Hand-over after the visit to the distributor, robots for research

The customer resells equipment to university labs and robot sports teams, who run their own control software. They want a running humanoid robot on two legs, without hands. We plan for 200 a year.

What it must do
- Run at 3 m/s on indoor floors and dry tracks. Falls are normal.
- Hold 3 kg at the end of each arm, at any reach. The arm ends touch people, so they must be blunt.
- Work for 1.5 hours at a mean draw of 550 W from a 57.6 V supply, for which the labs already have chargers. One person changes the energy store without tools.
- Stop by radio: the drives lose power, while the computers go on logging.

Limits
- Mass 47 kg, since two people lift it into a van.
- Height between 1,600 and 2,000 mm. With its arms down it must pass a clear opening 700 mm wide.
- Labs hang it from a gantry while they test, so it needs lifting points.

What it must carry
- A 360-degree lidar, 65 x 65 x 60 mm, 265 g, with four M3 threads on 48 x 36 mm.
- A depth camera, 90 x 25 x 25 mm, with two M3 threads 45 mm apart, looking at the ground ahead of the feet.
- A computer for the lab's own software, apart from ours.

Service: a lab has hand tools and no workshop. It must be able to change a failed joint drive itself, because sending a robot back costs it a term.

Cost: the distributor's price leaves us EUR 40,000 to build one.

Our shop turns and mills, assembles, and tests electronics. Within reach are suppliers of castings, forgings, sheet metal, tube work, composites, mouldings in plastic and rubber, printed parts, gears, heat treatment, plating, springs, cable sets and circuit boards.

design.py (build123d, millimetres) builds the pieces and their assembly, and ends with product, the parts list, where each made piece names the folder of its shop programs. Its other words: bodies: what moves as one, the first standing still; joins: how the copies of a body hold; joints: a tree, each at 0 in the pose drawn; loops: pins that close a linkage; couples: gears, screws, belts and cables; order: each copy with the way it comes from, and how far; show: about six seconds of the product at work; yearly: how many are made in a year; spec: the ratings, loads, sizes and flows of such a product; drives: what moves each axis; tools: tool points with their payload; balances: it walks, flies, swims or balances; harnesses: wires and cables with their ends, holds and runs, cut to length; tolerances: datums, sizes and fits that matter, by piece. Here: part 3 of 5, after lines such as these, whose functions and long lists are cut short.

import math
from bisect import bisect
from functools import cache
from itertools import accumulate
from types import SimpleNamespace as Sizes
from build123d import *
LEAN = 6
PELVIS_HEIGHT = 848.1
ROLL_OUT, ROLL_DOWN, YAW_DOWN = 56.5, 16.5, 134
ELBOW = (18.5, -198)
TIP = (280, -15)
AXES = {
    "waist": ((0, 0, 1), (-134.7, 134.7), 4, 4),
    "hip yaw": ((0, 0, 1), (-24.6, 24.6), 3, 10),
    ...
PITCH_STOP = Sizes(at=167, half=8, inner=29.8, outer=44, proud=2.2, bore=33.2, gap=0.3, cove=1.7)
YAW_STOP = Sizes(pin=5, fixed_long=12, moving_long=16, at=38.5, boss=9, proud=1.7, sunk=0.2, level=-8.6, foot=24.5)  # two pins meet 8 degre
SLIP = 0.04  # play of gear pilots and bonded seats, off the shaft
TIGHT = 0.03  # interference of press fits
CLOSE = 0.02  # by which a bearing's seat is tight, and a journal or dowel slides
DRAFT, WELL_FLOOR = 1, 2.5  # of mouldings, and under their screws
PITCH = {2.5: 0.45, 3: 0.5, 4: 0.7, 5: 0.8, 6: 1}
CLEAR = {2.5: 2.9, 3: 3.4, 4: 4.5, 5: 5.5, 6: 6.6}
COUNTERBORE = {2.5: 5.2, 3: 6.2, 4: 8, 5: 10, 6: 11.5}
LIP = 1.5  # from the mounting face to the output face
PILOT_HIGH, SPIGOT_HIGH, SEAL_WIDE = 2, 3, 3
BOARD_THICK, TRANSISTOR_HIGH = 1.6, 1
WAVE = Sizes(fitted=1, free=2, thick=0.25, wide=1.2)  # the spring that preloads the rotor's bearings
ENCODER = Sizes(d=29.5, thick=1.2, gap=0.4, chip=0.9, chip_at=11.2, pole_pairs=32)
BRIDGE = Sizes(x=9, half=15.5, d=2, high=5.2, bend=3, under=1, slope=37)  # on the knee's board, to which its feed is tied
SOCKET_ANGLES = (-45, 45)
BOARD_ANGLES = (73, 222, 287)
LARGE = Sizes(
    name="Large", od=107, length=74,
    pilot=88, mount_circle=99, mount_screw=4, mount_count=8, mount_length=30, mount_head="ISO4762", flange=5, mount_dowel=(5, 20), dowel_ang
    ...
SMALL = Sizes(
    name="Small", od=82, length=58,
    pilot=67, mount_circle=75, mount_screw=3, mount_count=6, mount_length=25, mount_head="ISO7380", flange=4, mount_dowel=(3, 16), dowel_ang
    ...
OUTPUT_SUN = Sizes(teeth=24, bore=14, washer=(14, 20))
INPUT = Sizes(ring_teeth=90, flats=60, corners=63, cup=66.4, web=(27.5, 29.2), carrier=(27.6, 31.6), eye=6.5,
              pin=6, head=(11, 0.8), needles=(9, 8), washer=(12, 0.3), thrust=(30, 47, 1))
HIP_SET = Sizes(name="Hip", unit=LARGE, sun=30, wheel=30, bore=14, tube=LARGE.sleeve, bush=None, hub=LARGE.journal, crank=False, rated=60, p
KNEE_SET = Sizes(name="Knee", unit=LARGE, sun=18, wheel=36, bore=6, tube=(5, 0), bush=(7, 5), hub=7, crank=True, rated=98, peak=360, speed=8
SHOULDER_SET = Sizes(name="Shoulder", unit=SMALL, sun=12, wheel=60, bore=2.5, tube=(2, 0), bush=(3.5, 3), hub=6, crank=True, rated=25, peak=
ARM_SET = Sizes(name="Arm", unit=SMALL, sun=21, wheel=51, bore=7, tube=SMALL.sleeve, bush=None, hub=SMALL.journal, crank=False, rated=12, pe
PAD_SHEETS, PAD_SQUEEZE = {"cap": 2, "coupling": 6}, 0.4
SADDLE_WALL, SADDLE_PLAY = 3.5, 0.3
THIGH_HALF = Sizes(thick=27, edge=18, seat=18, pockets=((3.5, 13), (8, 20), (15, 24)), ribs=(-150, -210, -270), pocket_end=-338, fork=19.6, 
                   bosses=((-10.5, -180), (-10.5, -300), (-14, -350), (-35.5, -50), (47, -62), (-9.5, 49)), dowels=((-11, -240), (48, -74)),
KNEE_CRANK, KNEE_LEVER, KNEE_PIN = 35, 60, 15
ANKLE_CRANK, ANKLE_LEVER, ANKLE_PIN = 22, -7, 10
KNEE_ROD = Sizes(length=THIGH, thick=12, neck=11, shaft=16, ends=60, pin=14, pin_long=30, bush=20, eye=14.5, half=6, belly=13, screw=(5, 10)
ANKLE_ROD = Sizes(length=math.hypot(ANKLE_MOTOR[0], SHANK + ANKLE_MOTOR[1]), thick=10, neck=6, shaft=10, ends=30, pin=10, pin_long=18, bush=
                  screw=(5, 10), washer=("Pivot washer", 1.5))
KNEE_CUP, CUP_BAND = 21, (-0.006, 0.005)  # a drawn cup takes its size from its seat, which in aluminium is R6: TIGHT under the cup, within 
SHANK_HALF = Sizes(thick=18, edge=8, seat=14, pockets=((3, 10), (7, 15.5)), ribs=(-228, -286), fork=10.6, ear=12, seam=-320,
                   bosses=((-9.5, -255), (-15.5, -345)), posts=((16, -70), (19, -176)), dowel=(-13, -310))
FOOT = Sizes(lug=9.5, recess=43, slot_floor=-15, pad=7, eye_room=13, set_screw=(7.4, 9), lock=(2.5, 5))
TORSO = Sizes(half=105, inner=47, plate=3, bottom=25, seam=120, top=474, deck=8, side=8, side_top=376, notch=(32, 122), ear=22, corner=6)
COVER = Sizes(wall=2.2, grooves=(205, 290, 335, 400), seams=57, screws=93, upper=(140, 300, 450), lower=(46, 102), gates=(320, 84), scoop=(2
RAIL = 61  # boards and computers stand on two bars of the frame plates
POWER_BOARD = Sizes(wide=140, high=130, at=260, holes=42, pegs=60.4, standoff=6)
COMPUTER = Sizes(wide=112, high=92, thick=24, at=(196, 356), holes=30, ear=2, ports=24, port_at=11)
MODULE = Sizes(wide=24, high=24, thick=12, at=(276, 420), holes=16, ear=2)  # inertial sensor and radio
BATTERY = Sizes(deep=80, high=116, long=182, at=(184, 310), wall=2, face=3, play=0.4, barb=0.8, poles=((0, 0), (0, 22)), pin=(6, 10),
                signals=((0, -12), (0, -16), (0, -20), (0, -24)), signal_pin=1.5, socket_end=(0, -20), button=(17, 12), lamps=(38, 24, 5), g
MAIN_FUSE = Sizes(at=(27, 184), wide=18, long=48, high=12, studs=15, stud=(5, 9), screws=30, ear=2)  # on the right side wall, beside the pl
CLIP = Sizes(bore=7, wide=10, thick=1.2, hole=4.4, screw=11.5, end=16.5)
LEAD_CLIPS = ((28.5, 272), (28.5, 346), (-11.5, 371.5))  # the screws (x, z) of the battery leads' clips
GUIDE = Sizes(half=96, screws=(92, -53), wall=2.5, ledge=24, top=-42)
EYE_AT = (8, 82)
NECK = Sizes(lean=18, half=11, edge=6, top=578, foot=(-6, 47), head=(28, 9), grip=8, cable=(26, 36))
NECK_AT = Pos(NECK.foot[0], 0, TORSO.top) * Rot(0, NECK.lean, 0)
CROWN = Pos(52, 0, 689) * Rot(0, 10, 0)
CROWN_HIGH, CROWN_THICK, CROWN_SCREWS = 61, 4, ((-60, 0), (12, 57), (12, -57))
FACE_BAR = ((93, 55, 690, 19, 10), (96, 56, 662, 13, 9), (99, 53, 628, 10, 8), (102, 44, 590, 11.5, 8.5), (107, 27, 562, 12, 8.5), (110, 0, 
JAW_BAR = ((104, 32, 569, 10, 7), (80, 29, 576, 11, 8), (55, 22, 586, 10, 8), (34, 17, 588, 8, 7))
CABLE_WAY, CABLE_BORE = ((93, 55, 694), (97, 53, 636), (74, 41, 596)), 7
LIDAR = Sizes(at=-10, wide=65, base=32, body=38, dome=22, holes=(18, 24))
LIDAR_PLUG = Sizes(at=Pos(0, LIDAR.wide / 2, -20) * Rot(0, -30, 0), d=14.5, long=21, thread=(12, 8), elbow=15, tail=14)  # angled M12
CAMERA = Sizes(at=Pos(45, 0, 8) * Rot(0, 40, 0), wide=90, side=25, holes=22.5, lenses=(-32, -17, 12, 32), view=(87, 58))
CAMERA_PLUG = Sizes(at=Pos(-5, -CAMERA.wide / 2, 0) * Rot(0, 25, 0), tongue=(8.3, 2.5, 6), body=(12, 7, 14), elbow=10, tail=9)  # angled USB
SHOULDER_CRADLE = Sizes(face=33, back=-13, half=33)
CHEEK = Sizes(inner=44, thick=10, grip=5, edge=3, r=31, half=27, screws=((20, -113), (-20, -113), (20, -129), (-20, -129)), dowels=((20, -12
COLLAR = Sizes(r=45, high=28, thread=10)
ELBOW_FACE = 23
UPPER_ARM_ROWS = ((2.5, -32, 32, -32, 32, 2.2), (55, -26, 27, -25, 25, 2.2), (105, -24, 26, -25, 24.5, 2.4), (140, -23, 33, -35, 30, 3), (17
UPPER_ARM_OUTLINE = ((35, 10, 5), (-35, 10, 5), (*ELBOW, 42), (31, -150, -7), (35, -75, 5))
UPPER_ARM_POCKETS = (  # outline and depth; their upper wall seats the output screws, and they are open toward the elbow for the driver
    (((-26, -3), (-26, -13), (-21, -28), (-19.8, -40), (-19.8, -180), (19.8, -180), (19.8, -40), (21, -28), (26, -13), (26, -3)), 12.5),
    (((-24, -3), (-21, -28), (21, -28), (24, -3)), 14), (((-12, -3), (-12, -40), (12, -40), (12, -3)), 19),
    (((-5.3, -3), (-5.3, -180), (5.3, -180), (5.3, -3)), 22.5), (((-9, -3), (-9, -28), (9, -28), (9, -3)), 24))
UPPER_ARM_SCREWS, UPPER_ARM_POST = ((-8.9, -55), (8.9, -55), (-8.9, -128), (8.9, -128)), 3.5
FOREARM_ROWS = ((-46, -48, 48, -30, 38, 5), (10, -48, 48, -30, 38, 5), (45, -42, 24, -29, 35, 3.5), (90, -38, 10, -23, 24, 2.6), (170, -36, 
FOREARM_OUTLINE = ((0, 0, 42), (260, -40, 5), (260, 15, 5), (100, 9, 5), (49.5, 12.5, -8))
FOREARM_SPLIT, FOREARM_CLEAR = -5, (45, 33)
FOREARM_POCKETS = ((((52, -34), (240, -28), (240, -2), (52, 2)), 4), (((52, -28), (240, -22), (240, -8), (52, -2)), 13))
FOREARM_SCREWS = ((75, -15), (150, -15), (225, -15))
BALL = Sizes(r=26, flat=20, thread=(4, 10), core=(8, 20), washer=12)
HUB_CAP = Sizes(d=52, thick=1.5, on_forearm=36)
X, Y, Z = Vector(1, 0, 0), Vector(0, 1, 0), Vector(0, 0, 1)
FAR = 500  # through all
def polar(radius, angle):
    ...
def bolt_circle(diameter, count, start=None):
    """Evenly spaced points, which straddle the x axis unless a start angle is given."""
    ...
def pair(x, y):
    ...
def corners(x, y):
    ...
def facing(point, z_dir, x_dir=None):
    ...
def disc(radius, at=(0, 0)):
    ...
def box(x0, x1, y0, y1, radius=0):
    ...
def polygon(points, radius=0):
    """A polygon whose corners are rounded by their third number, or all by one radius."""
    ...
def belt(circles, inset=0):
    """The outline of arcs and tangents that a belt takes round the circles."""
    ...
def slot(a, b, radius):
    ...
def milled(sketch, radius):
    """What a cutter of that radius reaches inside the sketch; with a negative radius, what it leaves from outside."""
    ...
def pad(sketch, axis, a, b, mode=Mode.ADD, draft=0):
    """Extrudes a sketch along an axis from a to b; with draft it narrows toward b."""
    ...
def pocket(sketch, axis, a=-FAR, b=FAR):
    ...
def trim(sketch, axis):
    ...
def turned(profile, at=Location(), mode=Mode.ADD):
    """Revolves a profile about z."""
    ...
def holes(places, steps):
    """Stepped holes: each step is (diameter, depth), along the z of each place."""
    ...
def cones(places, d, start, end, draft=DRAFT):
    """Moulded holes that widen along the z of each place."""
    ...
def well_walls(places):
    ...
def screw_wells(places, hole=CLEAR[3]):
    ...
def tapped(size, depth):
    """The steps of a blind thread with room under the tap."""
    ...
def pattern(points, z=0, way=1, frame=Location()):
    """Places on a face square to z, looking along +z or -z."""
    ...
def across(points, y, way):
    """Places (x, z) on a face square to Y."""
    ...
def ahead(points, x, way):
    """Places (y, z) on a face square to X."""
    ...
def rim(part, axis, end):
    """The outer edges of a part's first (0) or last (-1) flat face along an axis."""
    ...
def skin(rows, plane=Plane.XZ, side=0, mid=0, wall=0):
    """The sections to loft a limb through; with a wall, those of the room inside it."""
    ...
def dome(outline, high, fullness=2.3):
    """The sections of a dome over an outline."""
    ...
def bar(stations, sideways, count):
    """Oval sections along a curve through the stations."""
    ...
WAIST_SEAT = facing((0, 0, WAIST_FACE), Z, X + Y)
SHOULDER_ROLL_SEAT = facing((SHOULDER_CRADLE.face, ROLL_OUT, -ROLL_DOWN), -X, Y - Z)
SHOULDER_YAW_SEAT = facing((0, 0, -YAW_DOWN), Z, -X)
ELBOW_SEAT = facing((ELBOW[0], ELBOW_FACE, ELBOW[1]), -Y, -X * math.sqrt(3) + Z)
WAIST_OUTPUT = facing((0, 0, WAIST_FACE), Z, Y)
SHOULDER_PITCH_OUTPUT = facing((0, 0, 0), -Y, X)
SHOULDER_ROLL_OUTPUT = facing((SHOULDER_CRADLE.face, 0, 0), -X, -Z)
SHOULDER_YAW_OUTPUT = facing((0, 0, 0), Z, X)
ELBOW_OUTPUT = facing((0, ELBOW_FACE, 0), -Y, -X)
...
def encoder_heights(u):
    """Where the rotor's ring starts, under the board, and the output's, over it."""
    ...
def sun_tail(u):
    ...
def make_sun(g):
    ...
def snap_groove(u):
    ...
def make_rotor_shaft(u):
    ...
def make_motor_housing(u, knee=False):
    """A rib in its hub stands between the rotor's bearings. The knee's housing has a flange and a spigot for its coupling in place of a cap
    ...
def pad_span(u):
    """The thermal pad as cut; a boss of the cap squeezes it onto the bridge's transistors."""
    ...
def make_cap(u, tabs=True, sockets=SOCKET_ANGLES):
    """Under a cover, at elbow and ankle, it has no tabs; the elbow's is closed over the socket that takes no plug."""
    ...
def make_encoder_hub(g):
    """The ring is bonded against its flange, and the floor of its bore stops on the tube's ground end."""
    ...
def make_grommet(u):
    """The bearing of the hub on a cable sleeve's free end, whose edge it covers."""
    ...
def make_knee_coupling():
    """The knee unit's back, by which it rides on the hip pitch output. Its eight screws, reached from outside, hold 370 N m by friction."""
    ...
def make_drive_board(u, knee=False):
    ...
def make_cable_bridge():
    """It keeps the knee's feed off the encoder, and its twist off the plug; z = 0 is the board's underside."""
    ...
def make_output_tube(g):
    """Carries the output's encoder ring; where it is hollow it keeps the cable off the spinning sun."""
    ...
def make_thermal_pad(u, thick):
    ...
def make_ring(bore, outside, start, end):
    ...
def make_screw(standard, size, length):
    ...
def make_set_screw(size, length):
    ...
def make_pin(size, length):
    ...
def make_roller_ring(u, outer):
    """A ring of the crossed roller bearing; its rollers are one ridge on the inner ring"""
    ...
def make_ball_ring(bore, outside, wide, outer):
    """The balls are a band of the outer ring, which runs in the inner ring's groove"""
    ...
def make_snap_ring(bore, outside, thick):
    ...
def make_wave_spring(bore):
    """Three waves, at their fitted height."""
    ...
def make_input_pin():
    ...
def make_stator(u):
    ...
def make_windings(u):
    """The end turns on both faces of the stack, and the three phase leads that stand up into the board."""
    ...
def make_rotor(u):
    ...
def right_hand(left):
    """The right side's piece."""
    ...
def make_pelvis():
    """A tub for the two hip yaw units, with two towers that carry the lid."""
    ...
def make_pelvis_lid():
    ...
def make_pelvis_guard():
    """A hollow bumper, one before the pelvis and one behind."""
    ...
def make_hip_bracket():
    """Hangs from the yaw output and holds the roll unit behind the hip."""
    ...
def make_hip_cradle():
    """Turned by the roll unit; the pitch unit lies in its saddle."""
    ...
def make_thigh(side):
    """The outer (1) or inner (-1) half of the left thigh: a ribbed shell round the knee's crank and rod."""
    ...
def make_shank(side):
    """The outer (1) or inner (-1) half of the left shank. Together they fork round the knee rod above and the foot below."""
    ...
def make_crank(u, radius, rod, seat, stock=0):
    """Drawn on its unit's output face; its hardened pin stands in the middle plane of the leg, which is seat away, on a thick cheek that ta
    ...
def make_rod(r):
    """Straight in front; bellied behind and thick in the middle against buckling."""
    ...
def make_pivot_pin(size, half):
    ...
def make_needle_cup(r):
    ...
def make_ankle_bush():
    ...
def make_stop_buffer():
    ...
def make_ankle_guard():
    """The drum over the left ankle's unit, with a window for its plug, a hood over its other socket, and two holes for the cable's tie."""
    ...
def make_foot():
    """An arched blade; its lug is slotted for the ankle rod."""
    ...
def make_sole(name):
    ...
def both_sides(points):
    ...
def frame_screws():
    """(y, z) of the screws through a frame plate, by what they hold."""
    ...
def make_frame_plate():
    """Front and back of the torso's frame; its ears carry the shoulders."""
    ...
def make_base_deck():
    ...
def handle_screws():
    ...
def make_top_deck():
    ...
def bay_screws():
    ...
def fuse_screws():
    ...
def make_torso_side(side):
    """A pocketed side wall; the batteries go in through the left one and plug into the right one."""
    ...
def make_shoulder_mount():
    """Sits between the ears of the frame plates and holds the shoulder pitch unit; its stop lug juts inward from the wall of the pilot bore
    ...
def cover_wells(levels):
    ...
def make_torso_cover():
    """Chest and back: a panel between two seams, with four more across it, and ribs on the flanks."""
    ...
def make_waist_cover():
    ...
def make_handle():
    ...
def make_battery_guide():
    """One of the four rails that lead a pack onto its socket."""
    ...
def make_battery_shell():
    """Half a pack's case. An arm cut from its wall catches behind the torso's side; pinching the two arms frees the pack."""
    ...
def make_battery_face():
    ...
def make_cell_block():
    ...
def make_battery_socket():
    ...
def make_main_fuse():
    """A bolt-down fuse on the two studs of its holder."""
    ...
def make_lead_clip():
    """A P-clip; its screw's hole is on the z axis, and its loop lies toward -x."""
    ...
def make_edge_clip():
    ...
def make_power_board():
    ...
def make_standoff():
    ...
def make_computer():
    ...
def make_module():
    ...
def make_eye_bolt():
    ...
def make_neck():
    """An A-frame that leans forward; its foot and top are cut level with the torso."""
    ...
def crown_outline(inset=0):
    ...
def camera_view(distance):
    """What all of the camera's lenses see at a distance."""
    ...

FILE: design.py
def make_head_loop():
    """Crown plate, open face and jaw in one piece. The sensors' cables run down inside its two bars and leave them half way."""
    n, l, c = NECK, LIDAR, CAMERA
    with BuildPart() as face:
        loft(bar([*FACE_BAR, *[(x, -y, *rest) for x, y, *rest in FACE_BAR[-2::-1]]], X, 19))
        split(bisect_by=Plane(CROWN * Pos(0, 0, -1)), keep=Keep.BOTTOM)
    with BuildPart() as crown:
        pad(crown_outline(), "Z", -CROWN_THICK, 0)
        for x in (l.at - l.holes[0], l.at + l.holes[0]):  # two bridges carry the lidar
            pad(polygon([(-40, 0), (40, 0), (35, l.base + 3, 3), (-35, l.base + 3, 3)]), "X", x - 4, x + 4)
        for side in (1, -1):  # two wedges carry the camera
            pad(polygon([(24, 0), (44, 0), (44, 24), (37, 24), (24, 8)]), "Y", side * (c.holes - 5), side * (c.holes + 5))
        extrude(c.at * (Plane.YZ.offset(-c.side / 2) * box(-c.wide / 2 - 0.5, c.wide / 2 + 0.5, -c.side / 2 - 0.5, c.side / 2 + 0.5, 10)), 34, mode=Mode.SUBTRACT)
        loft([camera_view(0), camera_view(40)], mode=Mode.SUBTRACT)
        holes([c.at * p for p in ahead(both_sides([(c.holes, 0)]), -c.side / 2, -1)], [(CLEAR[3], 3), (6.5, 10)])
        pocket(box(l.at - l.wide / 2 - 0.5, l.at + l.wide / 2 + 0.5, -l.wide / 2 - 0.5, l.wide / 2 + 0.5, 6), "Z", -CROWN_THICK, l.base)
        holes(pattern([(l.at + x, y) for x, y in corners(*l.holes)], l.base), [(CLEAR[3], 3)])
        holes(pattern(CROWN_SCREWS, -CROWN_THICK), [(6.2, 2), (3.2, CROWN_THICK)])
    with BuildPart() as head:
        pad(box(8, 50, -29, 29, 12), "Z", n.top, n.top + 20)
        fillet(rim(head, Axis.Z, -1), 8)
        for side in (1, -1):
            loft(bar([(x, side * y, *rest) for x, y, *rest in JAW_BAR], Z, 6))
        add(face.part)
        add(CROWN * crown.part)
        for side in (1, -1):
            path = Edge.make_three_point_arc(*[(x, side * y, z) for x, y, z in CABLE_WAY])
            sweep(Plane(path @ 0, z_dir=path % 0) * disc(CABLE_BORE / 2), path, mode=Mode.SUBTRACT)
        holes(pattern(pair(*n.head), n.top), [(CLEAR[4], n.grip), (COUNTERBORE[5], 25)])
    return head.part


def make_head_cap():
    with BuildPart() as room:
        loft(dome(crown_outline(2), CROWN_HIGH - 2))
        holes(pattern(CROWN_SCREWS), [(8, CROWN_HIGH)])
    with BuildPart() as cap:
        loft(dome(crown_outline(), CROWN_HIGH))
        add(room.part, mode=Mode.SUBTRACT)
        holes(pattern(CROWN_SCREWS), [(2.3, 10)])
    return cap.part


def make_lidar():
    """It hangs by its base, dome down."""
    l = LIDAR
    with BuildPart() as lidar:
        with Locations((0, 0, -l.body)):
            Sphere(l.dome)
        pad(box(-l.wide / 2, l.wide / 2, -l.wide / 2, l.wide / 2, 6), "Z", -l.body, 0)
        holes(pattern(corners(*l.holes), 0, -1), [(3, 6)])
        holes([LIDAR_PLUG.at * facing((0, 0, 0), -Y)], [LIDAR_PLUG.thread])
    return lidar.part


def make_lidar_plug():
    p = LIDAR_PLUG
    with BuildPart() as plug:
        pad(disc(p.d / 2), "Y", 0, p.long)
        fillet(rim(plug, Axis.Y, -1), 1.5)
        pad(disc(p.thread[0] / 2), "Y", 1 - p.thread[1], 0)
        pad(disc(4, (p.elbow, 0)), "X", 0, p.tail)
    return plug.part


def usb_tongue(grow=0):
    wide, high, _ = CAMERA_PLUG.tongue
    return slot(((high - wide) / 2, 0), ((wide - high) / 2, 0), (high + grow) / 2)


def make_camera_plug():
    p, (wide, high, long) = CAMERA_PLUG, CAMERA_PLUG.body
    with BuildPart() as plug:
        pad(box(-wide / 2, p.tail, -high / 2, high / 2, 2), "Y", -long, 0)
        pad(usb_tongue(TIGHT), "Y", 0, p.tongue[2])
    return plug.part


def make_camera():
    c = CAMERA
    with BuildPart() as camera:
        pad(slot((c.side / 2 - c.wide / 2, 0), (c.wide / 2 - c.side / 2, 0), c.side / 2), "X", -c.side / 2, c.side / 2)
        holes(ahead([(y, 0) for y in c.lenses], c.side / 2, -1), [(9, 1)])
        holes(ahead(both_sides([(c.holes, 0)]), -c.side / 2, 1), [(3, 4)])
        extrude(CAMERA_PLUG.at * (Plane.XZ * usb_tongue()), -CAMERA_PLUG.tongue[2], mode=Mode.SUBTRACT)
    return camera.part


# ================================================================ arms
@cache
def make_shoulder_cradle():
    """Turned by the left shoulder's pitch unit; the roll unit lies in its saddle."""
    u, c, s = SMALL, SHOULDER_CRADLE, PITCH_STOP
    base, centre = u.boss_long - LIP, (ROLL_OUT, -ROLL_DOWN)
    with BuildPart() as cradle:
        pad(belt([(*centre, u.od / 2 + SADDLE_WALL), (base + 1, c.half, 1), (base + 1, -c.half, 1)]), "X", c.back, c.face + u.flange)
        pocket(disc(u.od / 2 + SADDLE_PLAY, centre) + box(ROLL_OUT, FAR, -FAR, FAR), "X", c.back, c.face)
        output_boss(u, SHOULDER_PITCH_OUTPUT, u.boss_long)
        pad(moving_lug(u, s, s.bore - s.gap, 0), "Y", PILOT_HIGH + s.gap, base)
        output_holes(u, SHOULDER_PITCH_OUTPUT, 60, 30)
        mount_holes(u, SHOULDER_ROLL_SEAT)
    return cradle.part


def make_shoulder_cheek():
    """From the roll output down to the yaw unit's collar."""
    u, c = SMALL, CHEEK
    bottom, outer = -YAW_DOWN - u.flange, c.inner + c.thick
    with BuildPart() as cheek:
        pad(belt([(0, 0, c.r), (-222, -70, -200), (8 - c.half, bottom + 8, 8), (c.half - 8, bottom + 8, 8), (222, -70, -200)]), "X", c.inner, outer)
        fillet(rim(cheek, Axis.X, -1), c.edge)
        pocket(belt([(0, -50, 14), (0, -88, 12)]), "X", outer - 2, outer)
        output_boss(u, SHOULDER_ROLL_OUTPUT, c.inner - SHOULDER_CRADLE.face + LIP)
        output_holes(u, SHOULDER_ROLL_OUTPUT, 25)
        pocket(disc(HUB_CAP.d / 2), "X", outer - HUB_CAP.thick, outer)
        holes(ahead(c.screws, c.inner, 1), [(CLEAR[4], c.grip), (COUNTERBORE[4], c.thick)])
        holes(ahead(c.dowels, c.inner, 1), [(c.dowel[0] - CLOSE, c.dowel[1] / 2 + 1)])
    return cheek.part


def yaw_stop_seat(side):
    """The stop pin stands in front on the left arm, and behind on the right."""
    return facing((side * YAW_STOP.at, 0, -YAW_DOWN), -Z)


def make_arm_collar():
    """The cup in which the shoulder yaw unit stands, with a seat for its stop pin in either hand."""
    u, c, s = SMALL, CHEEK, YAW_STOP
    with BuildPart() as collar:
        outline = belt([(0, 0, COLLAR.r), (c.inner - 2, 4 - c.half, 4), (c.inner - 2, c.half - 4, 4)]) & box(-FAR, c.inner, -FAR, FAR)
        pad(outline, "Z", -YAW_DOWN - u.flange, COLLAR.high - YAW_DOWN)
        pocket(disc(u.od / 2 + SADDLE_PLAY), "Z", -YAW_DOWN, 0)
        mount_holes(u, SHOULDER_YAW_SEAT)
        for seat in map(yaw_stop_seat, (1, -1)):
            extrude(seat * disc(s.boss / 2), u.flange + s.proud)
            holes([seat], [(s.pin - CLOSE, u.flange + s.proud)])
        holes(ahead(c.screws, c.inner, -1), [(4, COLLAR.thread)])
        holes(ahead(c.dowels, c.inner, -1), [(c.dowel[0] + CLOSE, COLLAR.thread)])
    return collar.part


DOWN_THE_ARM = Plane((0, 0, 0), x_dir=-Z, z_dir=-Y)


def elbow_room():
    """What the upper arm leaves free for the elbow unit and for the forearm's swing."""
    return disc(SMALL.od / 2 + 0.5, ELBOW) + box(-FAR, FAR, -FAR, ELBOW[1] + 27)


def yaw_stop_pin(y):
    return across([(0, YAW_STOP.level)], y, 1)


def make_upper_arm():
    """The carrying half: bolted to the yaw output above, a flange for the elbow unit below."""
    u = SMALL
    with BuildPart() as arm:
        loft(skin(UPPER_ARM_ROWS, DOWN_THE_ARM, 1))
        trim(belt(UPPER_ARM_OUTLINE), "Y")
        pocket(box(-FAR, FAR, -FAR, -90), "Y", ELBOW_FACE + u.flange + 0.5, FAR)
        pocket(disc(u.od / 2 + 3, ELBOW), "Y", ELBOW_FACE + u.flange, FAR)
        pocket(elbow_room(), "Y", 0, ELBOW_FACE)
        for outline, deep in UPPER_ARM_POCKETS:
            pocket(milled(polygon(outline), 5.2) - [disc(UPPER_ARM_POST, p) for p in UPPER_ARM_SCREWS], "Y", 0, deep)
        output_boss(u, SHOULDER_YAW_OUTPUT, u.grip)
        output_holes(u, SHOULDER_YAW_OUTPUT, u.grip + 1)
        mount_holes(u, ELBOW_SEAT)
        holes(across(UPPER_ARM_SCREWS, 0, 1), tapped(3, 6.5))
        holes(yaw_stop_pin(0), [(YAW_STOP.pin - CLOSE, YAW_STOP.at)])
    return arm.part


def upper_arm_cover_room():
    with BuildPart() as room:
        loft(skin(UPPER_ARM_ROWS, DOWN_THE_ARM, -1, wall=2))
        pad(belt(UPPER_ARM_OUTLINE, 2), "Y", 1, -45, Mode.INTERSECT, DRAFT)
        well_walls(across(UPPER_ARM_SCREWS, 0, -1))
    return room.part


def make_upper_arm_cover():
    x, z = ELBOW
    plan = polygon([(-50, -6.2), (-50, z + 27), (x + 7, z + 27), (x + 7, z + 60), (50, z + 60), (50, -6.2)])
    with BuildPart() as cover:
        loft(skin(UPPER_ARM_ROWS, DOWN_THE_ARM, -1))
        for outline in (belt(UPPER_ARM_OUTLINE), plan):
            pad(outline, "Y", 1, -45, Mode.INTERSECT, DRAFT)
        cones(across([ELBOW], 0, -1), SMALL.od + 1, -1, 45)
        add(upper_arm_cover_room(), mode=Mode.SUBTRACT)
        screw_wells(across(UPPER_ARM_SCREWS, 0, -1))
    return cover.part


def forearm_room():
    return disc(FOREARM_CLEAR[0]) + box(-FAR, FOREARM_CLEAR[1], -FAR, FAR)


def make_forearm():
    """The carrying half, with the disc that is bolted to the elbow's output."""
    u = SMALL
    with BuildPart() as arm:
        loft(skin(FOREARM_ROWS, side=1, mid=FOREARM_SPLIT))
        trim(belt(FOREARM_OUTLINE), "Y")
        pocket(forearm_room(), "Y", FOREARM_SPLIT, ELBOW_FACE - LIP + u.boss_long)
        for outline, deep in FOREARM_POCKETS:
            pocket(milled(polygon(outline) - [box(x - 4, x + 4, -FAR, FAR) for x, _ in FOREARM_SCREWS], 4.2), "Y", FOREARM_SPLIT, deep)
        output_boss(u, ELBOW_OUTPUT, u.boss_long)
        output_holes(u, ELBOW_OUTPUT, 25)
        pocket(disc(HUB_CAP.d / 2), "Y", HUB_CAP.on_forearm, FAR)
        holes(across(FOREARM_SCREWS, FOREARM_SPLIT, 1), tapped(3, 6.5))
        holes(ahead([(0, TIP[1])], TIP[0] - BALL.flat, -1), tapped(*BALL.thread))
    return arm.part


def forearm_cover_body(inset=0):
    around, behind = FOREARM_CLEAR
    with BuildPart() as body:
        loft(skin(FOREARM_ROWS, side=-1, mid=FOREARM_SPLIT, wall=inset))
        for outline in (belt(FOREARM_OUTLINE, inset), box(behind + inset, TIP[0] - BALL.flat - 0.2 - inset, -60, 60)):
            pad(outline, "Y", FOREARM_SPLIT + 1, -40, Mode.INTERSECT, DRAFT)
        cones(across([(0, 0)], FOREARM_SPLIT, -1), 2 * (around + inset), -2, 40)
        if inset:
            well_walls(across(FOREARM_SCREWS, FOREARM_SPLIT, -1))
    return body.part


def make_forearm_cover():
    with BuildPart() as cover:
        add(forearm_cover_body())
        add(forearm_cover_body(COVER.wall), mode=Mode.SUBTRACT)
        screw_wells(across(FOREARM_SCREWS, FOREARM_SPLIT, -1))
    return cover.part


def make_hub_cap():
    """Hides the output screws of a shoulder cheek or forearm; it sits on adhesive tape and is prised off at its notch."""
    with BuildPart() as cap:
        turned([(0, 0), (HUB_CAP.d - 0.4, 0), (HUB_CAP.d - 0.4, HUB_CAP.thick, 0.5), (0, HUB_CAP.thick)])
        pocket(disc(2, (HUB_CAP.d / 2, 0)), "Z")
    return cap.part


def make_arm_tip():
    """A rubber ball in place of a hand, on a steel spacer that its screw clamps; z runs along the forearm."""
    with BuildPart() as tip:
        Sphere(BALL.r)
        pocket(disc(BALL.r), "Z", -FAR, -BALL.flat)
        holes(pattern([(0, 0)], -BALL.flat), [(BALL.core[0] - 0.3, BALL.core[1]), (BALL.washer + 0.5, 2 * BALL.r)])
    return tip.part


# ================================================================ the pieces
PIECES, MAKERS = {}, {}
AL7075, AL6061, GEAR_STEEL, ALLOY_STEEL = "aluminium 7075-T6", "aluminium 6061-T6", "case-hardening steel 16MnCr5", "alloy steel 42CrMo4"
CASING, ACETAL = "PC-ABS V0", "acetal (POM)"
ANODISED, PLASTIC, RUBBER = "#26282c anodised", "#2b2d31 plastic", "black rubber"


def made(name, material, finish, maker, *sizes, **more):
    PIECES[name] = {"folder": name.lower().replace(" ", "_"), "material": material, "finish": finish, **more}
    MAKERS[name] = lambda: maker(*sizes)


def bought(name, what, material, finish, grams, maker, *sizes, **more):
    return standard(name, what, maker, *sizes, material=material, finish=finish, grams=grams, **more)


def standard(name, what, maker, *sizes, **more):
    PIECES[name] = {"bought": what, **more}
    MAKERS[name] = lambda: maker(*sizes)
    return name


def thread(size, start, end, male=False, pitch=None):
    return {"male": male, "d": size, "pitch": pitch or PITCH[size], "from": list(start), "to": list(end)}


def screw(kind, size, length):
    if kind == "TAPPING":
        return standard(f"Tapping screw {size}x{length}", f"TAPPING {size}x{length}", make_screw, kind, size, length, finish="blackened steel")
    head = {"ISO4762": "Cap", "ISO7380": "Button", "ISO10642": "Countersunk"}[kind]
    return standard(f"{head} screw M{size}x{length} with thread lock", f"{kind} M{size}x{length}", make_screw, kind, size, length, finish="blackened steel")


def dowel(size, length):
    return standard(f"Dowel {size}x{length}", f"ISO2338 {size}x{length}", make_pin, size, length)


def hard_dowel(size, length):
    return bought(f"Hardened dowel {size}x{length}", f"hardened dowel pin {size} m6 x {length}, steel, ISO 8734", "hardened steel", "ground steel", steel_grams(0, size, length), make_pin, size, length)


def steel_grams(bore, outside, length):
    return round((outside ** 2 - bore ** 2) * length * 0.00616, 2)


def hard_pin(name, size, length):
    """A raceway; the holes that grip it are reamed small."""
    bought(name, f"hardened and ground pin, diameter {size:g} h5, length {length}", "hardened steel", "ground steel", steel_grams(0, size, length), make_pin, size, length)


def thrust_washer(name, bore, outside, thick):
    bought(name, f"hardened thrust washer {bore} x {outside} x {thick}", "hardened steel", "ground steel", steel_grams(bore, outside, thick), make_ring, bore + 0.1, outside, 0, thick)


def needle_cage(name, bore, outside, wide, span):
    bought(name, f"needle roller cage K {bore} x {outside} x {wide}", "bearing steel", "ground steel", round(0.6 * steel_grams(bore, outside, wide), 1),
           make_ring, bore + SLIP, outside, (sum(span) - wide) / 2, (sum(span) + wide) / 2)


def encoder_ring(name, shaft):
    e = ENCODER
    bought(name, f"magnetic nonius encoder disc {e.d} x {e.thick} on a steel back, {e.pole_pairs} and {e.pole_pairs - 1} pole pairs for the iC-MU, bored to order", "steel and rubber-bonded ferrite", "blackened steel",
           round(0.7 * steel_grams(shaft, e.d, e.thick), 1), make_ring, shaft + SLIP, e.d, 0, e.thick)


def handed(name, material, finish, maker, *sizes):
    made(f"Left {name}", material, finish, maker, *sizes)
    made(f"Right {name}", material, finish, lambda: right_hand(maker(*sizes)))

# The motors' peaks are 58 and 59 kPa of shear in their air gaps
for u, motor, grams in ((LARGE, "4 N m, peak 14.2 N m", (500, 62, 160, 88, 72)), (SMALL, "1.3 N m, peak 3.8 N m", (142, 24, 75, 44, 36))):
    made(f"{u.name} bearing housing", AL7075, ANODISED, make_bearing_housing, u)
    made(f"{u.name} motor housing", AL7075, ANODISED, make_motor_housing, u)
    made(f"{u.name} cap", AL6061, ANODISED, make_cap, u)
    made(f"{u.name} ring gear", ALLOY_STEEL, "blackened steel", make_ring_gear, u)
    made(f"{u.name} carrier plate", AL7075, "aluminium", make_carrier_plate, u)
    made(f"{u.name} planet pinion", GEAR_STEEL, "steel", make_planet_pinion, u)
    made(f"{u.name} rotor shaft", ALLOY_STEEL, "blackened steel", make_rotor_shaft, u)
    made(f"{u.name} drive board", "FR4", "green", make_drive_board, u)
    made(f"{u.name} thermal pad", "silicone", "#8fa3b8 plastic", make_thermal_pad, u, PAD_SHEETS["cap"])
    made(f"{u.name} grommet", ACETAL, "black plastic", make_grommet, u)
    what = f"frameless torque motor {u.stator} x {u.stack[1] - u.stack[0]:g}, bore {u.rotor_bore}, {motor}, 60 V"
    bought(f"{u.name} stator", what, "laminated silicon steel", "steel", grams[0], make_stator, u)
    bought(f"{u.name} windings", what, "copper, potted", "copper", grams[1], make_windings, u)
    bought(f"{u.name} rotor", what, "steel ring with neodymium magnets", "nickel", grams[2], make_rotor, u)
    what = "crossed roller bearing {} x {} x {}".format(*u.bearing)
    bought(f"{u.name} output bearing outer ring", what, "bearing steel", "ground steel", grams[3], make_roller_ring, u, True)
    bought(f"{u.name} output bearing inner ring", what, "bearing steel", "ground steel", grams[4], make_roller_ring, u, False)
    bought(f"{u.name} output seal", f"lip seal {u.boss} x {u.seal} x {SEAL_WIDE}, to order", "rubber NBR", RUBBER, 2, make_ring, u.boss, u.seal, 1.2 - SEAL_WIDE, 1.2)
    needle_cage(f"{u.name} planet needle bearing", u.pin[0], *u.needles, planet_span(u))
    hard_pin(f"{u.name} planet pin", *u.pin)
    thrust_washer(f"{u.name} planet washer", u.pin[0], *u.washer)
    encoder_ring(f"{u.name} rotor encoder magnet", u.shank + TIGHT)
    bought(f"{u.name} rotor snap ring", f"snap ring for shafts WR {u.ball[0]}", "spring steel", "blackened steel", steel_grams(*u.snap), make_snap_ring, *u.snap, flexible=True)
    bought(f"{u.name} rotor wave washer", f"wave washer for a shaft of {u.ball[0]}, free height {WAVE.free}, 25 N at {WAVE.fitted}", "spring steel", "bright steel", 0.15 if u is LARGE else 0.1, make_wave_spring, u.ball[0] + 0.1)
for g in (HIP_SET, KNEE_SET, SHOULDER_SET, ARM_SET):
    made(f"{g.name} sun", GEAR_STEEL, "steel", make_sun, g)
    made(f"{g.name} planet wheel", GEAR_STEEL, "steel", make_planet_wheel, g)
    made(f"{g.name} carrier", AL7075, "aluminium", make_carrier, g)
    g.tube_name = f"{g.name} {'cable sleeve' if g.tube[1] else 'encoder spindle'}"
    made(g.tube_name, "stainless steel 304", "stainless steel", make_output_tube, g)
    made(f"{g.name} encoder hub", AL6061, "aluminium", make_encoder_hub, g)
    encoder_ring(f"{g.name} output encoder magnet", g.hub)
    if g.bush:
        bought(f"{g.name} spindle bush", "polymer plain bush {} x {} x {}".format(g.tube[0], *g.bush), ACETAL, "grey plastic", 0.1, make_ring, g.tube[0] + 0.06, g.bush[0] + TIGHT, -g.bush[1], 0)
    if g.unit is LARGE:
        made(f"{g.name} input carrier", ALLOY_STEEL, "steel", make_input_carrier, g)
made("Large output sun", GEAR_STEEL, "steel", make_output_sun)
made("Large input ring gear", ALLOY_STEEL, "steel", make_input_ring_gear)
bought("Input planet pin", f"hardened and ground headed pin, diameter {INPUT.pin} h5, head {INPUT.head[0]}", "hardened steel", "ground steel", 3.4, make_input_pin)
needle_cage("Input planet needle bearing", INPUT.pin, *INPUT.needles, LARGE.wheels)
thrust_washer("Input planet washer", INPUT.pin, *INPUT.washer)
thrust_washer("Input carrier washer", *INPUT.thrust)
thrust_washer("Output sun washer", *OUTPUT_SUN.washer, LARGE.washer[1])
for which, grams in (("inner", 2.2), ("outer", 3.7)):
    standard(f"Bearing {SMALL.ball_name} {which} ring", f"BEARING {SMALL.ball_name}", make_ball_ring, *SMALL.ball, which == "outer")
    bought(f"Bearing {LARGE.ball_name} {which} ring", "deep groove ball bearing {}, {} x {} x {}".format(LARGE.ball_name, *LARGE.ball), "bearing steel", "ground steel", grams, make_ball_ring, *LARGE.ball, which == "outer")
made("Small plain cap", AL6061, ANODISED, make_cap, SMALL, False)
made("Elbow cap", AL6061, ANODISED, make_cap, SMALL, False, SOCKET_ANGLES[:1])
made("Knee drive board", "FR4", "green", make_drive_board, LARGE, True)
made("Knee cable bridge", "brass", "brass", make_cable_bridge)
made("Knee motor housing", AL7075, ANODISED, make_motor_housing, LARGE, True)
made("Knee coupling", AL7075, ANODISED, make_knee_coupling)
made("Knee thermal pad", "silicone", "#8fa3b8 plastic", make_thermal_pad, LARGE, PAD_SHEETS["coupling"])

made("Pelvis", AL7075, ANODISED, make_pelvis)
made("Pelvis lid", AL7075, ANODISED, make_pelvis_lid)
made("Pelvis guard", CASING, PLASTIC, make_pelvis_guard)
made("Hip bracket", AL7075, ANODISED, make_hip_bracket)
made("Hip cradle", AL7075, ANODISED, make_hip_cradle)
handed("outer thigh", AL7075, ANODISED, make_thigh, 1)
handed("inner thigh", AL7075, ANODISED, make_thigh, -1)
handed("outer shank", AL7075, ANODISED, make_shank, 1)
handed("inner shank", AL7075, ANODISED, make_shank, -1)
handed("ankle guard", "PA12", PLASTIC, make_ankle_guard)
made("Knee crank", GEAR_STEEL, "blackened steel", make_crank, LARGE, KNEE_CRANK, KNEE_ROD, THIGH_HALF.seat)
made("Ankle crank", GEAR_STEEL, "blackened steel", make_crank, SMALL, ANKLE_CRANK, ANKLE_ROD, SHANK_HALF.seat)
made("Knee pin", GEAR_STEEL, "blackened steel", make_pivot_pin, KNEE_PIN, THIGH_HALF.thick)
made("Ankle pin", GEAR_STEEL, "blackened steel", make_pivot_pin, ANKLE_PIN, SHANK_HALF.thick)
for name, r in (("Knee", KNEE_ROD), ("Ankle", ANKLE_ROD)):
    made(f"{name} rod", AL7075, ANODISED, make_rod, r)
    hard_pin(f"{name} rod pin", r.pin, r.pin_long)
bought("Knee rod bush", "full-complement drawn cup needle bearing HN1412, 14 x 20 x 12, 19 kN static", "bearing steel", "bright steel", 12, make_needle_cup, KNEE_ROD)
bought("Ankle rod bush", "full-complement drawn cup needle bearing HN1010, 10 x 14 x 10, 11 kN static", "bearing steel", "bright steel", 4.6, make_needle_cup, ANKLE_ROD)
bought("Knee needle bearing", "full-complement drawn cup needle bearing DL 15 12, 15 x 21 x 12, 16 kN static", "bearing steel", "bright steel", 13, make_ring, KNEE_PIN + TIGHT, KNEE_CUP, 0, 12)
bought("Knee thrust washer", "polymer thrust washer 15 x 24 x 1.5", "PA6-GF30", "grey plastic", 0.6, make_ring, KNEE_PIN + 0.2, 24, 0, 1.5)
bought("Ankle bush", "flanged composite bush 10 x 12 x 7", "steel, bronze and PTFE", "bronze", 3, make_ankle_bush)
bought("Crank pin washer", "wide washer 5.3 x 25 x 1.5", "steel", "zinc steel", 5.5, make_ring, 5.3, 25, 0, 1.5)
bought("Pivot washer", "wide washer 5.3 x 20 x 1.5", "steel", "blackened steel", 3.4, make_ring, 5.3, 20, 0, 1.5)
made("Knee stop buffer", "rubber NR", RUBBER, make_stop_buffer)
standard("Set screw M2.5x5 with thread lock", "ISO4026 M2.5x5", make_set_screw, *FOOT.lock, finish="blackened steel")
made("Foot", AL7075, ANODISED, make_foot)
made("Toe sole", "rubber NR", RUBBER, make_sole, "Toe")
made("Heel sole", "rubber NR", RUBBER, make_sole, "Heel")

made("Frame plate", AL6061, ANODISED, make_frame_plate)
made("Base deck", AL6061, ANODISED, make_base_deck)
made("Top deck", AL6061, ANODISED, make_top_deck)
made("Left torso side", AL6061, ANODISED, make_torso_side, 1)
made("Right torso side", AL6061, ANODISED, make_torso_side, -1)
made("Shoulder mount", AL7075, ANODISED, make_shoulder_mount)
made("Torso cover", CASING, PLASTIC, make_torso_cover)
made("Waist cover", CASING, PLASTIC, make_waist_cover)
made("Handle", AL6061, ANODISED, make_handle)
made("Battery guide", "PA6-GF30", PLASTIC, make_battery_guide)
made("Battery shell", CASING, PLASTIC, make_battery_shell)
made("Battery face", CASING, PLASTIC, make_battery_face)
made("Power board", "FR4", "green", make_power_board)
bought("Battery cells", "lithium-ion battery 28.8 V 15 Ah 432 Wh, 8S3P with protection board, thermistor, on/off button, charge lamps, isolated CAN and shrouded female contacts", "lithium-ion cells", "#2f5f9f plastic", 2150, make_cell_block)
bought("Battery socket", "blind-mate connector with floating pins, 2 poles of 60 A and 4 signals", "PBT and brass", "black plastic", 35, make_battery_socket)
bought("Main fuse", "MIDI bolt-down fuse 50 A, 70 V, breaking 2500 A, in its holder with two M5 studs and nuts", "PA66 and tinned copper", "black plastic", 28, make_main_fuse)
bought("Lead clip", f"nylon P-clip for a cable of {CLIP.bore}, hole for M4", "PA66", "black plastic", 0.7, make_lead_clip, flexible=True)
bought("Edge clip", "edge clip with steel claws for a panel of 3, with its cable tie", "PA66", "black plastic", 2, make_edge_clip, flexible=True)
bought("Motion computer", "embedded computer Core i5 with heat sink and fan, 12 V 30 W", "aluminium case", "aluminium", 380, make_computer)
bought("User computer", "embedded computer Core i7 with heat sink and fan, 12 V 28 W", "aluminium case", "aluminium", 380, make_computer)
bought("Inertial sensor", "inertial sensor module, six axes, 5 V", "aluminium case", "#b03028 paint", 15, make_module)
bought("Radio receiver", "radio receiver module for the stop handset, 5 V", "plastic case", "black plastic", 12, make_module)
bought("Board standoff", "hexagon standoff M3 x 6, male and female", "brass", "brass", 1.5, make_standoff,
       threads=[thread(3, (0, 0, 0), (0, 0, -4), True), thread(3, (0, 0, POWER_BOARD.standoff), (0, 0, 1))])
bought("Lifting eye", "forged eye bolt M10, DIN 580, for 230 kg straight up and 170 kg at 45 degrees", "steel", "blackened steel", 110, make_eye_bolt, threads=[thread(10, (0, 0, 0), (0, 0, -17), True, 1.5)])

standard("Head washer", "ISO7089 M4", make_ring, 4.3, 9, 0, 0.8)
made("Neck", AL6061, ANODISED, make_neck)
made("Head loop", "PA12", PLASTIC, make_head_loop)
made("Head cap", "PA12", "#3a3c40 paint", make_head_cap)
bought("Lidar", "360 degree lidar Livox Mid-360, 12 V 6.5 W", "aluminium case", "#1f4a58 paint", 265, make_lidar,
       threads=[thread(3, (*p, 0), (*p, -6)) for p in corners(*LIDAR.holes)] + [thread(12, LIDAR_PLUG.at.position, LIDAR_PLUG.at.position - Y * LIDAR_PLUG.thread[1], pitch=1)])
bought("Lidar plug", "angled M12 plug, 12 pins, screened, moulded on its cable", "brass and TPU", "black plastic", 14, make_lidar_plug,
       threads=[thread(12, (0, 0, 0), (0, 1 - LIDAR_PLUG.thread[1], 0), True, 1)])
bought("Camera plug", "angled USB-C plug, USB 3, moulded on its cable", "steel and TPU", "black plastic", 3, make_camera_plug)
bought("Depth camera", "depth camera RealSense D435, USB 5 V", "aluminium case", "#55585c paint", 72, make_camera,
       threads=[thread(3, (-CAMERA.side / 2, y, 0), (4 - CAMERA.side / 2, y, 0)) for y in (CAMERA.holes, -CAMERA.holes)])

handed("shoulder cradle", AL7075, ANODISED, make_shoulder_cradle)
made("Shoulder cheek", AL7075, ANODISED, make_shoulder_cheek)
made("Arm collar", AL7075, ANODISED, make_arm_collar)
made("Upper arm", AL7075, ANODISED, make_upper_arm)
made("Upper arm cover", CASING, PLASTIC, make_upper_arm_cover)
made("Forearm", AL6061, ANODISED, make_forearm)
made("Forearm cover", CASING, PLASTIC, make_forearm_cover)
made("Hub cap", "PA12", PLASTIC, make_hub_cap)
made("Arm tip", "rubber NR", RUBBER, make_arm_tip)
bought("Arm tip spacer", "steel round spacer M4 x 20, plain, outside 8", "steel", "zinc steel", 5.6, make_ring, 4.3, BALL.core[0], 0, BALL.core[1])
bought("Arm tip washer", "wide washer 4.3 x 12 x 1", "steel", "blackened steel", 0.8, make_ring, 4.3, BALL.washer, 0, 1)


# ================================================================ putting it together
PLACES, BODIES = {}, {"pelvis": []}
JOINS, JOINTS, COUPLES, LOOPS, DRIVES, TOOLS, ORDER = [], [], [], [], [], [], []
FRAMES = {"pelvis": Pos(0, 0, PELVIS_HEIGHT) * Rot(0, 0, 180) * Rot(0, LEAN, 0)}
UNITS, NAMED = {}, {}
SIDES = {"left": 1, "right": -1}


def point(frame, at=(0, 0, 0)):
    return [round(v, 3) for v in (frame * Pos(*at)).position]


def direction(frame, way):
    return [round(v, 6) for v in (frame * Pos(*way)).position - frame.position]


def place(piece, body, at):
    PLACES.setdefault(piece, []).append(at)
    BODIES.setdefault(body, []).append(copy := f"{piece}-{len(PLACES[piece])}")
    return copy


def put(steps, copies, frame, way, travel):
    steps.append({"put": copies, "from": direction(frame, way), "travel": travel} if any("put" in s for s in steps) else {"put": copies})


def then_out(steps, frame, *moves):
    """What the last step put in comes round a corner: on its way out, these are its further moves."""
    step, travel = steps[-1], steps[-1].pop("travel")
    step["path"] = [[travel * v for v in step.pop("from")], *[direction(frame, move) for move in moves]]


def fit(steps, piece, body, at, way=Z, travel=60):
    """Places one copy, which comes in from way, in its own frame."""
    put(steps, [copy := place(piece, body, at)], at, way, travel)
    return copy


def fit_all(steps, piece, body, places, way=Z, travel=40):
    put(steps, copies := [place(piece, body, at) for at in places], places[0], way, travel)
    return copies


def drive_in(steps, kind, size, length, body, frame, mouths, travel=None):
    """Screws whose shanks point the way that the mouths look."""
    return fit_all(steps, screw(kind, size, length), body, [frame * m * Rot(180, 0, 0) for m in mouths], Z, travel or length + 5)


def group(steps, name):
    steps.append({"group": name, "steps": (inner := [])})
    return inner


def join(how, a, others):
    JOINS.extend([a, b, how] for b in ([others] if isinstance(others, str) else others))


def hinge(name, on, moves, frame, axis, span=None):
    JOINTS.append({"name": name, "type": "hinge", "on": on, "moves": moves, "at": point(frame), "axis": axis, **({"range": span} if span else {})})


def link(hand, axis_name, on, moves, offset):
    """Adds one of the 19 axes, and returns the frame of the link that it moves."""
    axis, (low, high), *angles = AXES[axis_name]
    if hand == "right" and not axis[1]:
        low, high = -high, -low
    angle, frame = angles[hand == "right"], FRAMES[on] * offset
    hinge(f"{hand} {axis_name}".strip(), on, moves, frame, direction(frame, axis), [round(low - angle, 1), round(high - angle, 1)])
    FRAMES[moves] = frame * Rot(*[angle * a for a in axis])
    return FRAMES[moves]


def planet_row(steps, piece, bodies, places):
    put(steps, row := [place(piece, body, at) for body, at in zip(bodies, places)], places[0], Z, 25)
    return row


def input_stage(steps, g, name, fixed, seat, angle, axis):
    """A large unit's floating carrier with its planets and the output sun; returns that sun, and the planets' bodies and wheels."""
    stage, turn = group(steps, body := f"{name} input carrier"), output_ratio() * angle
    at = seat * Rot(0, 0, turn)
    axles, planets = [at * Rot(0, 0, 120 * k) * Pos(input_centres(g), 0) for k in range(3)], [f"{name} input planet {k}" for k in (1, 2, 3)]
    spun = [axle * Rot(0, 0, -INPUT.ring_teeth / g.wheel * turn) for axle in axles]
    carrier = fit(stage, f"{g.name} input carrier", body, at)
    fit_all(stage, "Input planet washer", body, [axle * Pos(0, 0, INPUT.carrier[1]) for axle in axles])
    planet_row(stage, "Input planet needle bearing", planets, spun)
    wheels = planet_row(stage, f"{g.name} planet wheel", planets, spun)
    join("press", carrier, fit_all(stage, "Input planet pin", body, axles))
    join("glue", carrier, sun := fit(stage, "Large output sun", body, at * HALF_A_TOOTH, -Z, 10))
    put(steps, [f"@{body}"], seat, Z, 20)
    hinge(body, fixed, body, at * Pos(0, 0, INPUT.carrier[0]), axis)
    for planet, axle in zip(planets, axles):
        hinge(planet, body, planet, axle * Pos(0, 0, sum(LARGE.wheels) / 2), axis)
    return sun, planets, wheels


def joint_unit(steps, g, seat, output, driven=None, peak=None, cap=None):
    """Builds the unit of the last hinge aside, as a group: its housing at seat, its carrier at output; driven is the axis that it works through a crank."""
    u, (name, fixed, moving, axis) = g.unit, (JOINTS[-1][key] for key in ("name", "on", "moves", "axis"))
    angle = Plane(seat).x_dir.get_signed_angle(Plane(output).x_dir, Plane(seat).z_dir)
    spin, rotor_body, size = -u.ring_teeth / u.pinion_teeth, f"{name} rotor", u.name
    mesh = lambda body, turns, *gears, carrier=name: COUPLES.append({"follows": body, "drive": carrier, "ratio": turns, "between": list(gears), "planet": True})
    first_carrier, first_ratio = (f"{name} input carrier", ratio(g) / output_ratio()) if u is LARGE else (name, ratio(g))
    unit = group(steps, name)

    carrier = fit(unit, f"{g.name} carrier", moving, output)
    axles = [output * Rot(0, 0, 120 * k) * Pos(u.centres, 0) for k in range(3)]
    join("press", carrier, pins := fit_all(unit, f"{size} planet pin", moving, [a * Pos(0, 0, u.plate[1] - u.pin[1]) for a in axles]))
    if driven:
        join("press", carrier, fit_all(unit, hard_dowel(*u.crank_dowel), moving, pattern(crank_dowels(u), LIP + u.crank_dowels[1] - u.crank_dowel[1], frame=output), -Z, 15))
    else:
        join("press", carrier, fit(unit, dowel(u.dowel, 2 * u.dowel), moving, output * Pos(-u.dowel_at, 0, LIP - u.dowel + 1), -Z, 12))
    inner, outer = place(f"{size} output bearing inner ring", moving, output), place(f"{size} output bearing outer ring", fixed, seat)
    put(unit, [inner, outer], seat, -Z, 20)
    join("press", carrier, inner)
    front = fit(unit, f"{size} bearing housing", fixed, seat, -Z, 20)
    join("press", front, [outer, fit(unit, f"{size} output seal", fixed, seat, -Z, 10)])  # bearing rings, seals, bushes and dowels are drawn at their fitted size
    join("press", front, fit_all(unit, hard_dowel(*u.mount_dowel), fixed, pattern(mount_dowels(u), u.ring_flange[1] - u.mount_dowel[1] - 0.1, frame=seat)))
    ring = fit(unit, f"{size} ring gear", fixed, seat, Z, 25)
    planets, spun = [f"{name} planet {k}" for k in (1, 2, 3)], [a * Rot(0, 0, spin * angle) for a in axles]
    fit_all(unit, f"{size} planet washer", moving, [a * Pos(0, 0, u.carrier_back) for a in axles])
    planet_row(unit, f"{size} planet needle bearing", planets, spun)
    pinions = planet_row(unit, f"{size} planet pinion", planets, spun)
    for body, axle, pinion in zip(planets, axles, pinions):
        hinge(body, moving, body, axle * Pos(0, 0, sum(planet_span(u)) / 2), axis)
        mesh(body, spin, pinion, ring)
    if u is SMALL:
        for pinion, wheel in zip(pinions, wheels := planet_row(unit, f"{g.name} planet wheel", planets, spun)):
            join("glue", pinion, wheel)
    fit_all(unit, f"{size} planet washer", moving, [a * Pos(0, 0, u.plate[0] - u.washer[1]) for a in axles])
    join("glue", fit(unit, f"{size} carrier plate", moving, output, Z, 10), pins)
    drive_in(unit, "ISO10642", *u.plate_screw, moving, output, pattern(bolt_circle(2 * u.post_at, 3), u.plate[1], -1))
    if u is LARGE:
        join("glue", carrier, fit(unit, "Output sun washer", moving, output * Pos(0, 0, u.carrier_back), Z, 20))
        output_sun, input_planets, wheels = input_stage(unit, g, name, fixed, seat, angle, axis)
        mesh(first_carrier, output_ratio(), output_sun, pinions[0])

    # The motor is finished aside, so that its sun goes into mesh by hand
    motor = group(unit, f"{name} motor")
    housing = fit(motor, "Knee motor housing" if g is KNEE_SET else f"{size} motor housing", fixed, seat)
    bearings = []
    for z, way_in in zip(u.balls_at, (-Z, Z)):
        bearings.append([place(f"Bearing {u.ball_name} {which} ring", body, seat * Pos(0, 0, z)) for which, body in (("inner", rotor_body), ("outer", fixed))])
        put(motor, bearings[-1], seat, way_in, 35)
        join("press", housing, bearings[-1][1])
    stator, windings = place(f"{size} stator", fixed, seat), place(f"{size} windings", fixed, seat)
    put(motor, [stator, windings], seat, Z, 40)
    join("glue", housing, stator)
    if u is LARGE:
        join("glue", housing, fit(motor, "Input carrier washer", fixed, seat * Pos(0, 0, u.web[0] - INPUT.thrust[2]), -Z, 30))
        join("glue", housing, input_ring_gear := fit(motor, "Large input ring gear", fixed, seat, -Z, 30))
        for body, wheel in zip(input_planets, wheels):
            mesh(body, -INPUT.ring_teeth / g.wheel, wheel, input_ring_gear, carrier=first_carrier)
    rotor = group(motor, rotor_body)
    turning = seat * Rot(0, 0, ratio(g) * angle + (g.wheel + 1) % 2 * 180 / g.sun)
    shaft = fit(rotor, f"{size} rotor shaft", rotor_body, turning)
    join("press", shaft, sun := fit(rotor, f"{g.name} sun", rotor_body, turning, -Z, 35))  # pressed in with retaining compound
    if g.bush:
        join("press", sun, fit(rotor, f"{g.name} spindle bush", rotor_body, turning * Pos(0, 0, sun_tail(u)), Z, 10))
    join("glue", shaft, magnets := fit(rotor, f"{size} rotor", rotor_body, turning, -Z, 35))
    join("glue", sun, fit(rotor, f"{size} rotor encoder magnet", rotor_body, turning * Pos(0, 0, encoder_heights(u)[0]), Z, 10))
    fit(rotor, f"{size} rotor wave washer", rotor_body, turning * Pos(0, 0, u.balls_at[1] + u.ball[2]), -Z, 30)
    put(motor, [f"@{rotor_body}"], seat, Z, 55)
    join("glue", shaft, bearings[0][0])  # the other inner ring slides under its wave washer
    join("snap", fit(motor, f"{size} rotor snap ring", rotor_body, turning * Pos(0, 0, snap_groove(u)[0]), -Z, 30), shaft)
    put(unit, [f"@{name} motor"], seat, Z, 35)  # gears, needle cages and the seal's lip get EP gear grease first
    drive_in(unit, "ISO4762", u.close_screw, u.close_length, fixed, seat, pattern(bolt_circle(u.mount_circle, 2, 0), u.close_sunk))
    hinge(rotor_body, fixed, rotor_body, seat * Pos(0, 0, u.balls_at[1]), axis)
    mesh(rotor_body, first_ratio, sun, wheels[0], carrier=first_carrier)  # the sun drives all three wheels
    join("glue", carrier, tube := fit(unit, g.tube_name, moving, output, Z, 75))

    board = fit(unit, "Knee drive board" if g is KNEE_SET else f"{size} drive board", fixed, seat * Pos(0, 0, u.board_at), Z, 15)
    drive_in(unit, "ISO4762", 2.5, 6, fixed, seat, pattern([polar(u.board_circle / 2, a) for a in BOARD_ANGLES], u.board_at + BOARD_THICK, -1))
    join("solder", board, windings)
    encoder = group(unit, f"{name} encoder")
    hub = fit(encoder, f"{g.name} encoder hub", moving, output)
    join("glue", hub, [fit(encoder, f"{g.name} output encoder magnet", moving, output * Pos(0, 0, encoder_heights(u)[1]), -Z, 10), tube])
    put(unit, [f"@{name} encoder"], seat, Z, 10)
    if g is KNEE_SET:
        NAMED[driven, "bridge"] = fit(unit, "Knee cable bridge", fixed, seat * Pos(BRIDGE.x, 0, u.board_at), Z, 10)
        join("solder", board, NAMED[driven, "bridge"])
    else:
        lid = group(unit, f"{name} cap")
        cap = fit(lid, cap or f"{size} cap", fixed, seat)
        join("glue", cap, fit(lid, f"{size} thermal pad", fixed, seat * Pos(0, 0, pad_span(u)[0]), -Z, 10))  # thermal pads cling by their own tack
        join("press", cap, fit(lid, f"{size} grommet", fixed, seat, Z, 10))
        put(unit, [f"@{name} cap"], seat, Z, 15)
        drive_in(unit, "ISO4762", u.cap_screw, u.cap_length, fixed, seat, pattern(bolt_circle(u.cap_circle, 4, 0), u.board_at + u.cap_grip, -1))
    DRIVES.append({"joint": driven or name, "by": [stator, magnets], "rated": g.rated, "peak": peak or g.peak, "speed": g.speed, "brake": False})
    UNITS[driven or name] = Sizes(u=u, group=f"@{name}", fixed=fixed, moving=moving, seat=seat, output=output, board=board, housing=housing, cap=g is not KNEE_SET and cap)
    return UNITS[driven or name]


def mount(steps, unit, sideways=None):
    """Bolts a unit to the flange that carries it."""
    u = unit.u
    put(steps, [unit.group], unit.seat, Z, 6 if sideways else 90)
    if sideways:
        then_out(steps, FRAMES[unit.fixed], sideways)
    return drive_in(steps, u.mount_head, u.mount_screw, u.mount_length, unit.fixed, unit.seat, pattern(bolt_circle(u.mount_circle, u.mount_count), -u.flange))


def bolt_on(steps, unit, copy, travel=None):
    """Bolts the driven piece to a unit's output."""
    u = unit.u
    put(steps, [copy], unit.output, -Z, 30)
    output_screws(steps, unit, travel)
    return copy


def output_screws(steps, unit, travel=None):
    u = unit.u
    return drive_in(steps, "ISO4762", u.out_screw, u.out_length, unit.moving, unit.output, pattern(bolt_circle(u.out_circle, 6), LIP - u.grip), travel)


def build_head(steps, torso):
    head, crown = group(steps, "head"), torso * CROWN
    fit(head, "Neck", "torso", torso * NECK_AT)
    fit(head, "Head loop", "torso", torso)
    fit_all(head, "Head washer", "torso", pattern(pair(*NECK.head), NECK.top + NECK.grip, frame=torso))
    drive_in(head, "ISO4762", 4, 16, "torso", torso, pattern(pair(*NECK.head), NECK.top + NECK.grip + 0.8, -1), 40)
    camera = fit(head, "Depth camera", "torso", crown * CAMERA.at, X, 1)
    then_out(head, crown * CAMERA.at, Z * 60)
    drive_in(head, "ISO7380", 3, 6, "torso", crown * CAMERA.at, ahead(both_sides([(CAMERA.holes, 0)]), -CAMERA.side / 2 - 3, 1))
    fit(head, "Lidar", "torso", base := crown * Pos(LIDAR.at, 0, LIDAR.base), -Z, 40)
    drive_in(head, "ISO7380", 3, 8, "torso", base, pattern(corners(*LIDAR.holes), 3, -1))
    join("press", camera, fit(head, "Camera plug", "torso", crown * CAMERA.at * CAMERA_PLUG.at, -Y, 30))
    fit(head, "Lidar plug", "torso", base * LIDAR_PLUG.at, Y, 40)
    put(steps, ["@head"], torso, Z, 30)


def frame_plate(steps, name, side):
    plate = group(steps, name)
    fit(plate, "Frame plate", "torso", side)
    fit_all(plate, "Battery guide", "torso", rails := [side * Pos(0, 0, z) * Rot(turn, 0, 0) for z in BATTERY.at for turn in (0, 180)], -X)
    drive_in(plate, "TAPPING", 2.9, 9.5, "torso", Location(), [rail * p for rail in rails for p in ahead(both_sides([GUIDE.screws]), TORSO.inner + TORSO.plate, -1)])
    put(steps, [f"@{name}"], side, X, 60)


def cover_screws(body, frame, wells):
    drive_in(ORDER, "ISO7380", 3, 8, body, frame, [well * Pos(0, 0, WELL_FLOOR) * Rot(180, 0, 0) for well in wells], 40)


def build_torso():
    t, torso = TORSO, link("", "waist", "pelvis", "torso", Location())
    JOINTS[-1].update(on="torso", moves="pelvis")  # the unit's housing rides on the torso
    waist_joint, back, through = JOINTS[-1], torso * Rot(0, 0, 180), frame_screws()
    frame = group(ORDER, "torso frame")
    fit(frame, "Base deck", "torso", torso)
    first = len(COUPLES)
    mount(frame, waist := joint_unit(frame, HIP_SET, torso * WAIST_SEAT, FRAMES["pelvis"] * WAIST_OUTPUT))
    waist_joint.update(on="pelvis", moves="torso")
    for couple in COUPLES[first:]:
        couple["ratio"] *= -1 if couple["drive"] == "waist" else 1
    plate_screws = lambda at, points: drive_in(frame, "ISO7380", 4, 10, "torso", at, ahead(points, t.inner + t.plate, -1))
    frame_plate(frame, "front plate", torso)
    plate_screws(torso, through["base"])
    join("press", "Frame plate-1", fit(frame, "Edge clip", "torso", torso, Y, 10))
    then_out(frame, torso, X * 30)
    fit(frame, "Left torso side", "torso", torso, Y)
    fit(frame, "Right torso side", "torso", torso, -Y)
    plate_screws(torso, through["sides"])
    for z in BATTERY.at:
        fit(frame, "Battery socket", "torso", bay := torso * Pos(0, 0, z), Y, 220)
        drive_in(frame, "ISO7380", 3, 8, "torso", bay, across(bay_screws(), t.side - t.half + 2, -1))
    wall = lambda x, z: torso * facing((x, t.side - t.half, z), Y, X * math.copysign(1, x))
    fit(frame, "Main fuse", "torso", wall(*MAIN_FUSE.at), Z, 220)
    drive_in(frame, "ISO7380", 4, 6, "torso", torso, across(fuse_screws(), t.side - t.half + MAIN_FUSE.ear, -1))
    fit_all(frame, "Lead clip", "torso", [wall(*p) for p in LEAD_CLIPS])
    then_out(frame, torso, X * -120)
    NAMED["clip screw"] = drive_in(frame, "ISO7380", 4, 6, "torso", torso, across(LEAD_CLIPS, t.side - t.half + 2 * CLIP.thick, -1), 40)[0]
    then_out(frame, torso, X * -120)
    top = group(frame, "top deck")
    fit(top, "Top deck", "torso", torso)
    fit(top, "Handle", "torso", torso)
    fit_all(top, "Lifting eye", "torso", pattern(pair(*EYE_AT), t.top, frame=torso))
    build_head(top, torso)
    drive_in(top, "ISO4762", 6, 16, "torso", torso, pattern(handle_screws() + pair(*NECK.foot), t.top - t.deck))
    put(frame, ["@top deck"], torso, Z, 40)
    plate_screws(torso, through["top"])
    frame_plate(frame, "back plate", back)
    plate_screws(back, through["base"] + through["sides"] + through["top"])
    put(ORDER, ["@torso frame"], torso, Z, 40)
    output_screws(ORDER, waist)

    face = lambda side, y, z: side * facing((t.inner + t.plate, y, z), X, Y)
    board, feet = face(torso, 0, POWER_BOARD.at), corners(RAIL, POWER_BOARD.holes)
    fit_all(ORDER, "Board standoff", "torso", pattern(feet, frame=board))
    fit(ORDER, "Power board", "torso", board * Pos(0, 0, POWER_BOARD.standoff))
    drive_in(ORDER, "ISO7380", 3, 6, "torso", board, pattern(feet, POWER_BOARD.standoff + BOARD_THICK, -1))
    for piece, side, z in zip(("Inertial sensor", "Radio receiver"), (back, torso), MODULE.at):
        fit(ORDER, piece, "torso", at := face(side, RAIL, z))
        drive_in(ORDER, "ISO7380", 3, 6, "torso", at, pattern([(0, MODULE.holes), (0, -MODULE.holes)], MODULE.ear, -1))
    for piece, z in zip(("Motion computer", "User computer"), COMPUTER.at):
        fit(ORDER, piece, "torso", at := face(back, 0, z))
        drive_in(ORDER, "ISO7380", 3, 6, "torso", at, pattern(corners(RAIL, COMPUTER.holes), COMPUTER.ear, -1))


def close_torso():
    torso = FRAMES["torso"]
    fit(ORDER, "Head cap", "torso", torso * CROWN)
    drive_in(ORDER, "TAPPING", 2.9, 9.5, "torso", torso * CROWN, pattern(CROWN_SCREWS, 2 - CROWN_THICK))
    for side in (torso, torso * Rot(0, 0, 180)):
        fit(ORDER, "Torso cover", "torso", side, X)
        fit(ORDER, "Waist cover", "torso", side, X)
        cover_screws("torso", side, cover_wells(COVER.upper + COVER.lower))


def load_batteries():
    torso = FRAMES["torso"]
    for k, z in enumerate(BATTERY.at, 1):
        pack, at = group(ORDER, f"battery {k}"), torso * Pos(0, 0, z)
        cells = fit(pack, "Battery cells", "torso", at)
        shells = [fit(pack, "Battery shell", "torso", at * Rot(0, turn, 0), X, 50) for turn in (0, 180)]
        for bonded in (cells, fit(pack, "Battery face", "torso", at, Y, 20)):
            join("glue", bonded, shells)
        join("glue", *shells)
        JOINS.extend([shell, "Left torso side-1", "snap"] for shell in shells)
        put(ORDER, [f"@battery {k}"], at, Y, 200)


def rod_with_bushes(steps, name, body, r, at):
    inner = group(steps, body)
    rod = fit(inner, f"{name} rod", body, at)
    join("press", rod, fit_all(inner, f"{name} rod bush", body, [at * p for p in across([(0, 0), (0, -r.length)], -r.thick / 2, 1)]))
    return f"@{body}"
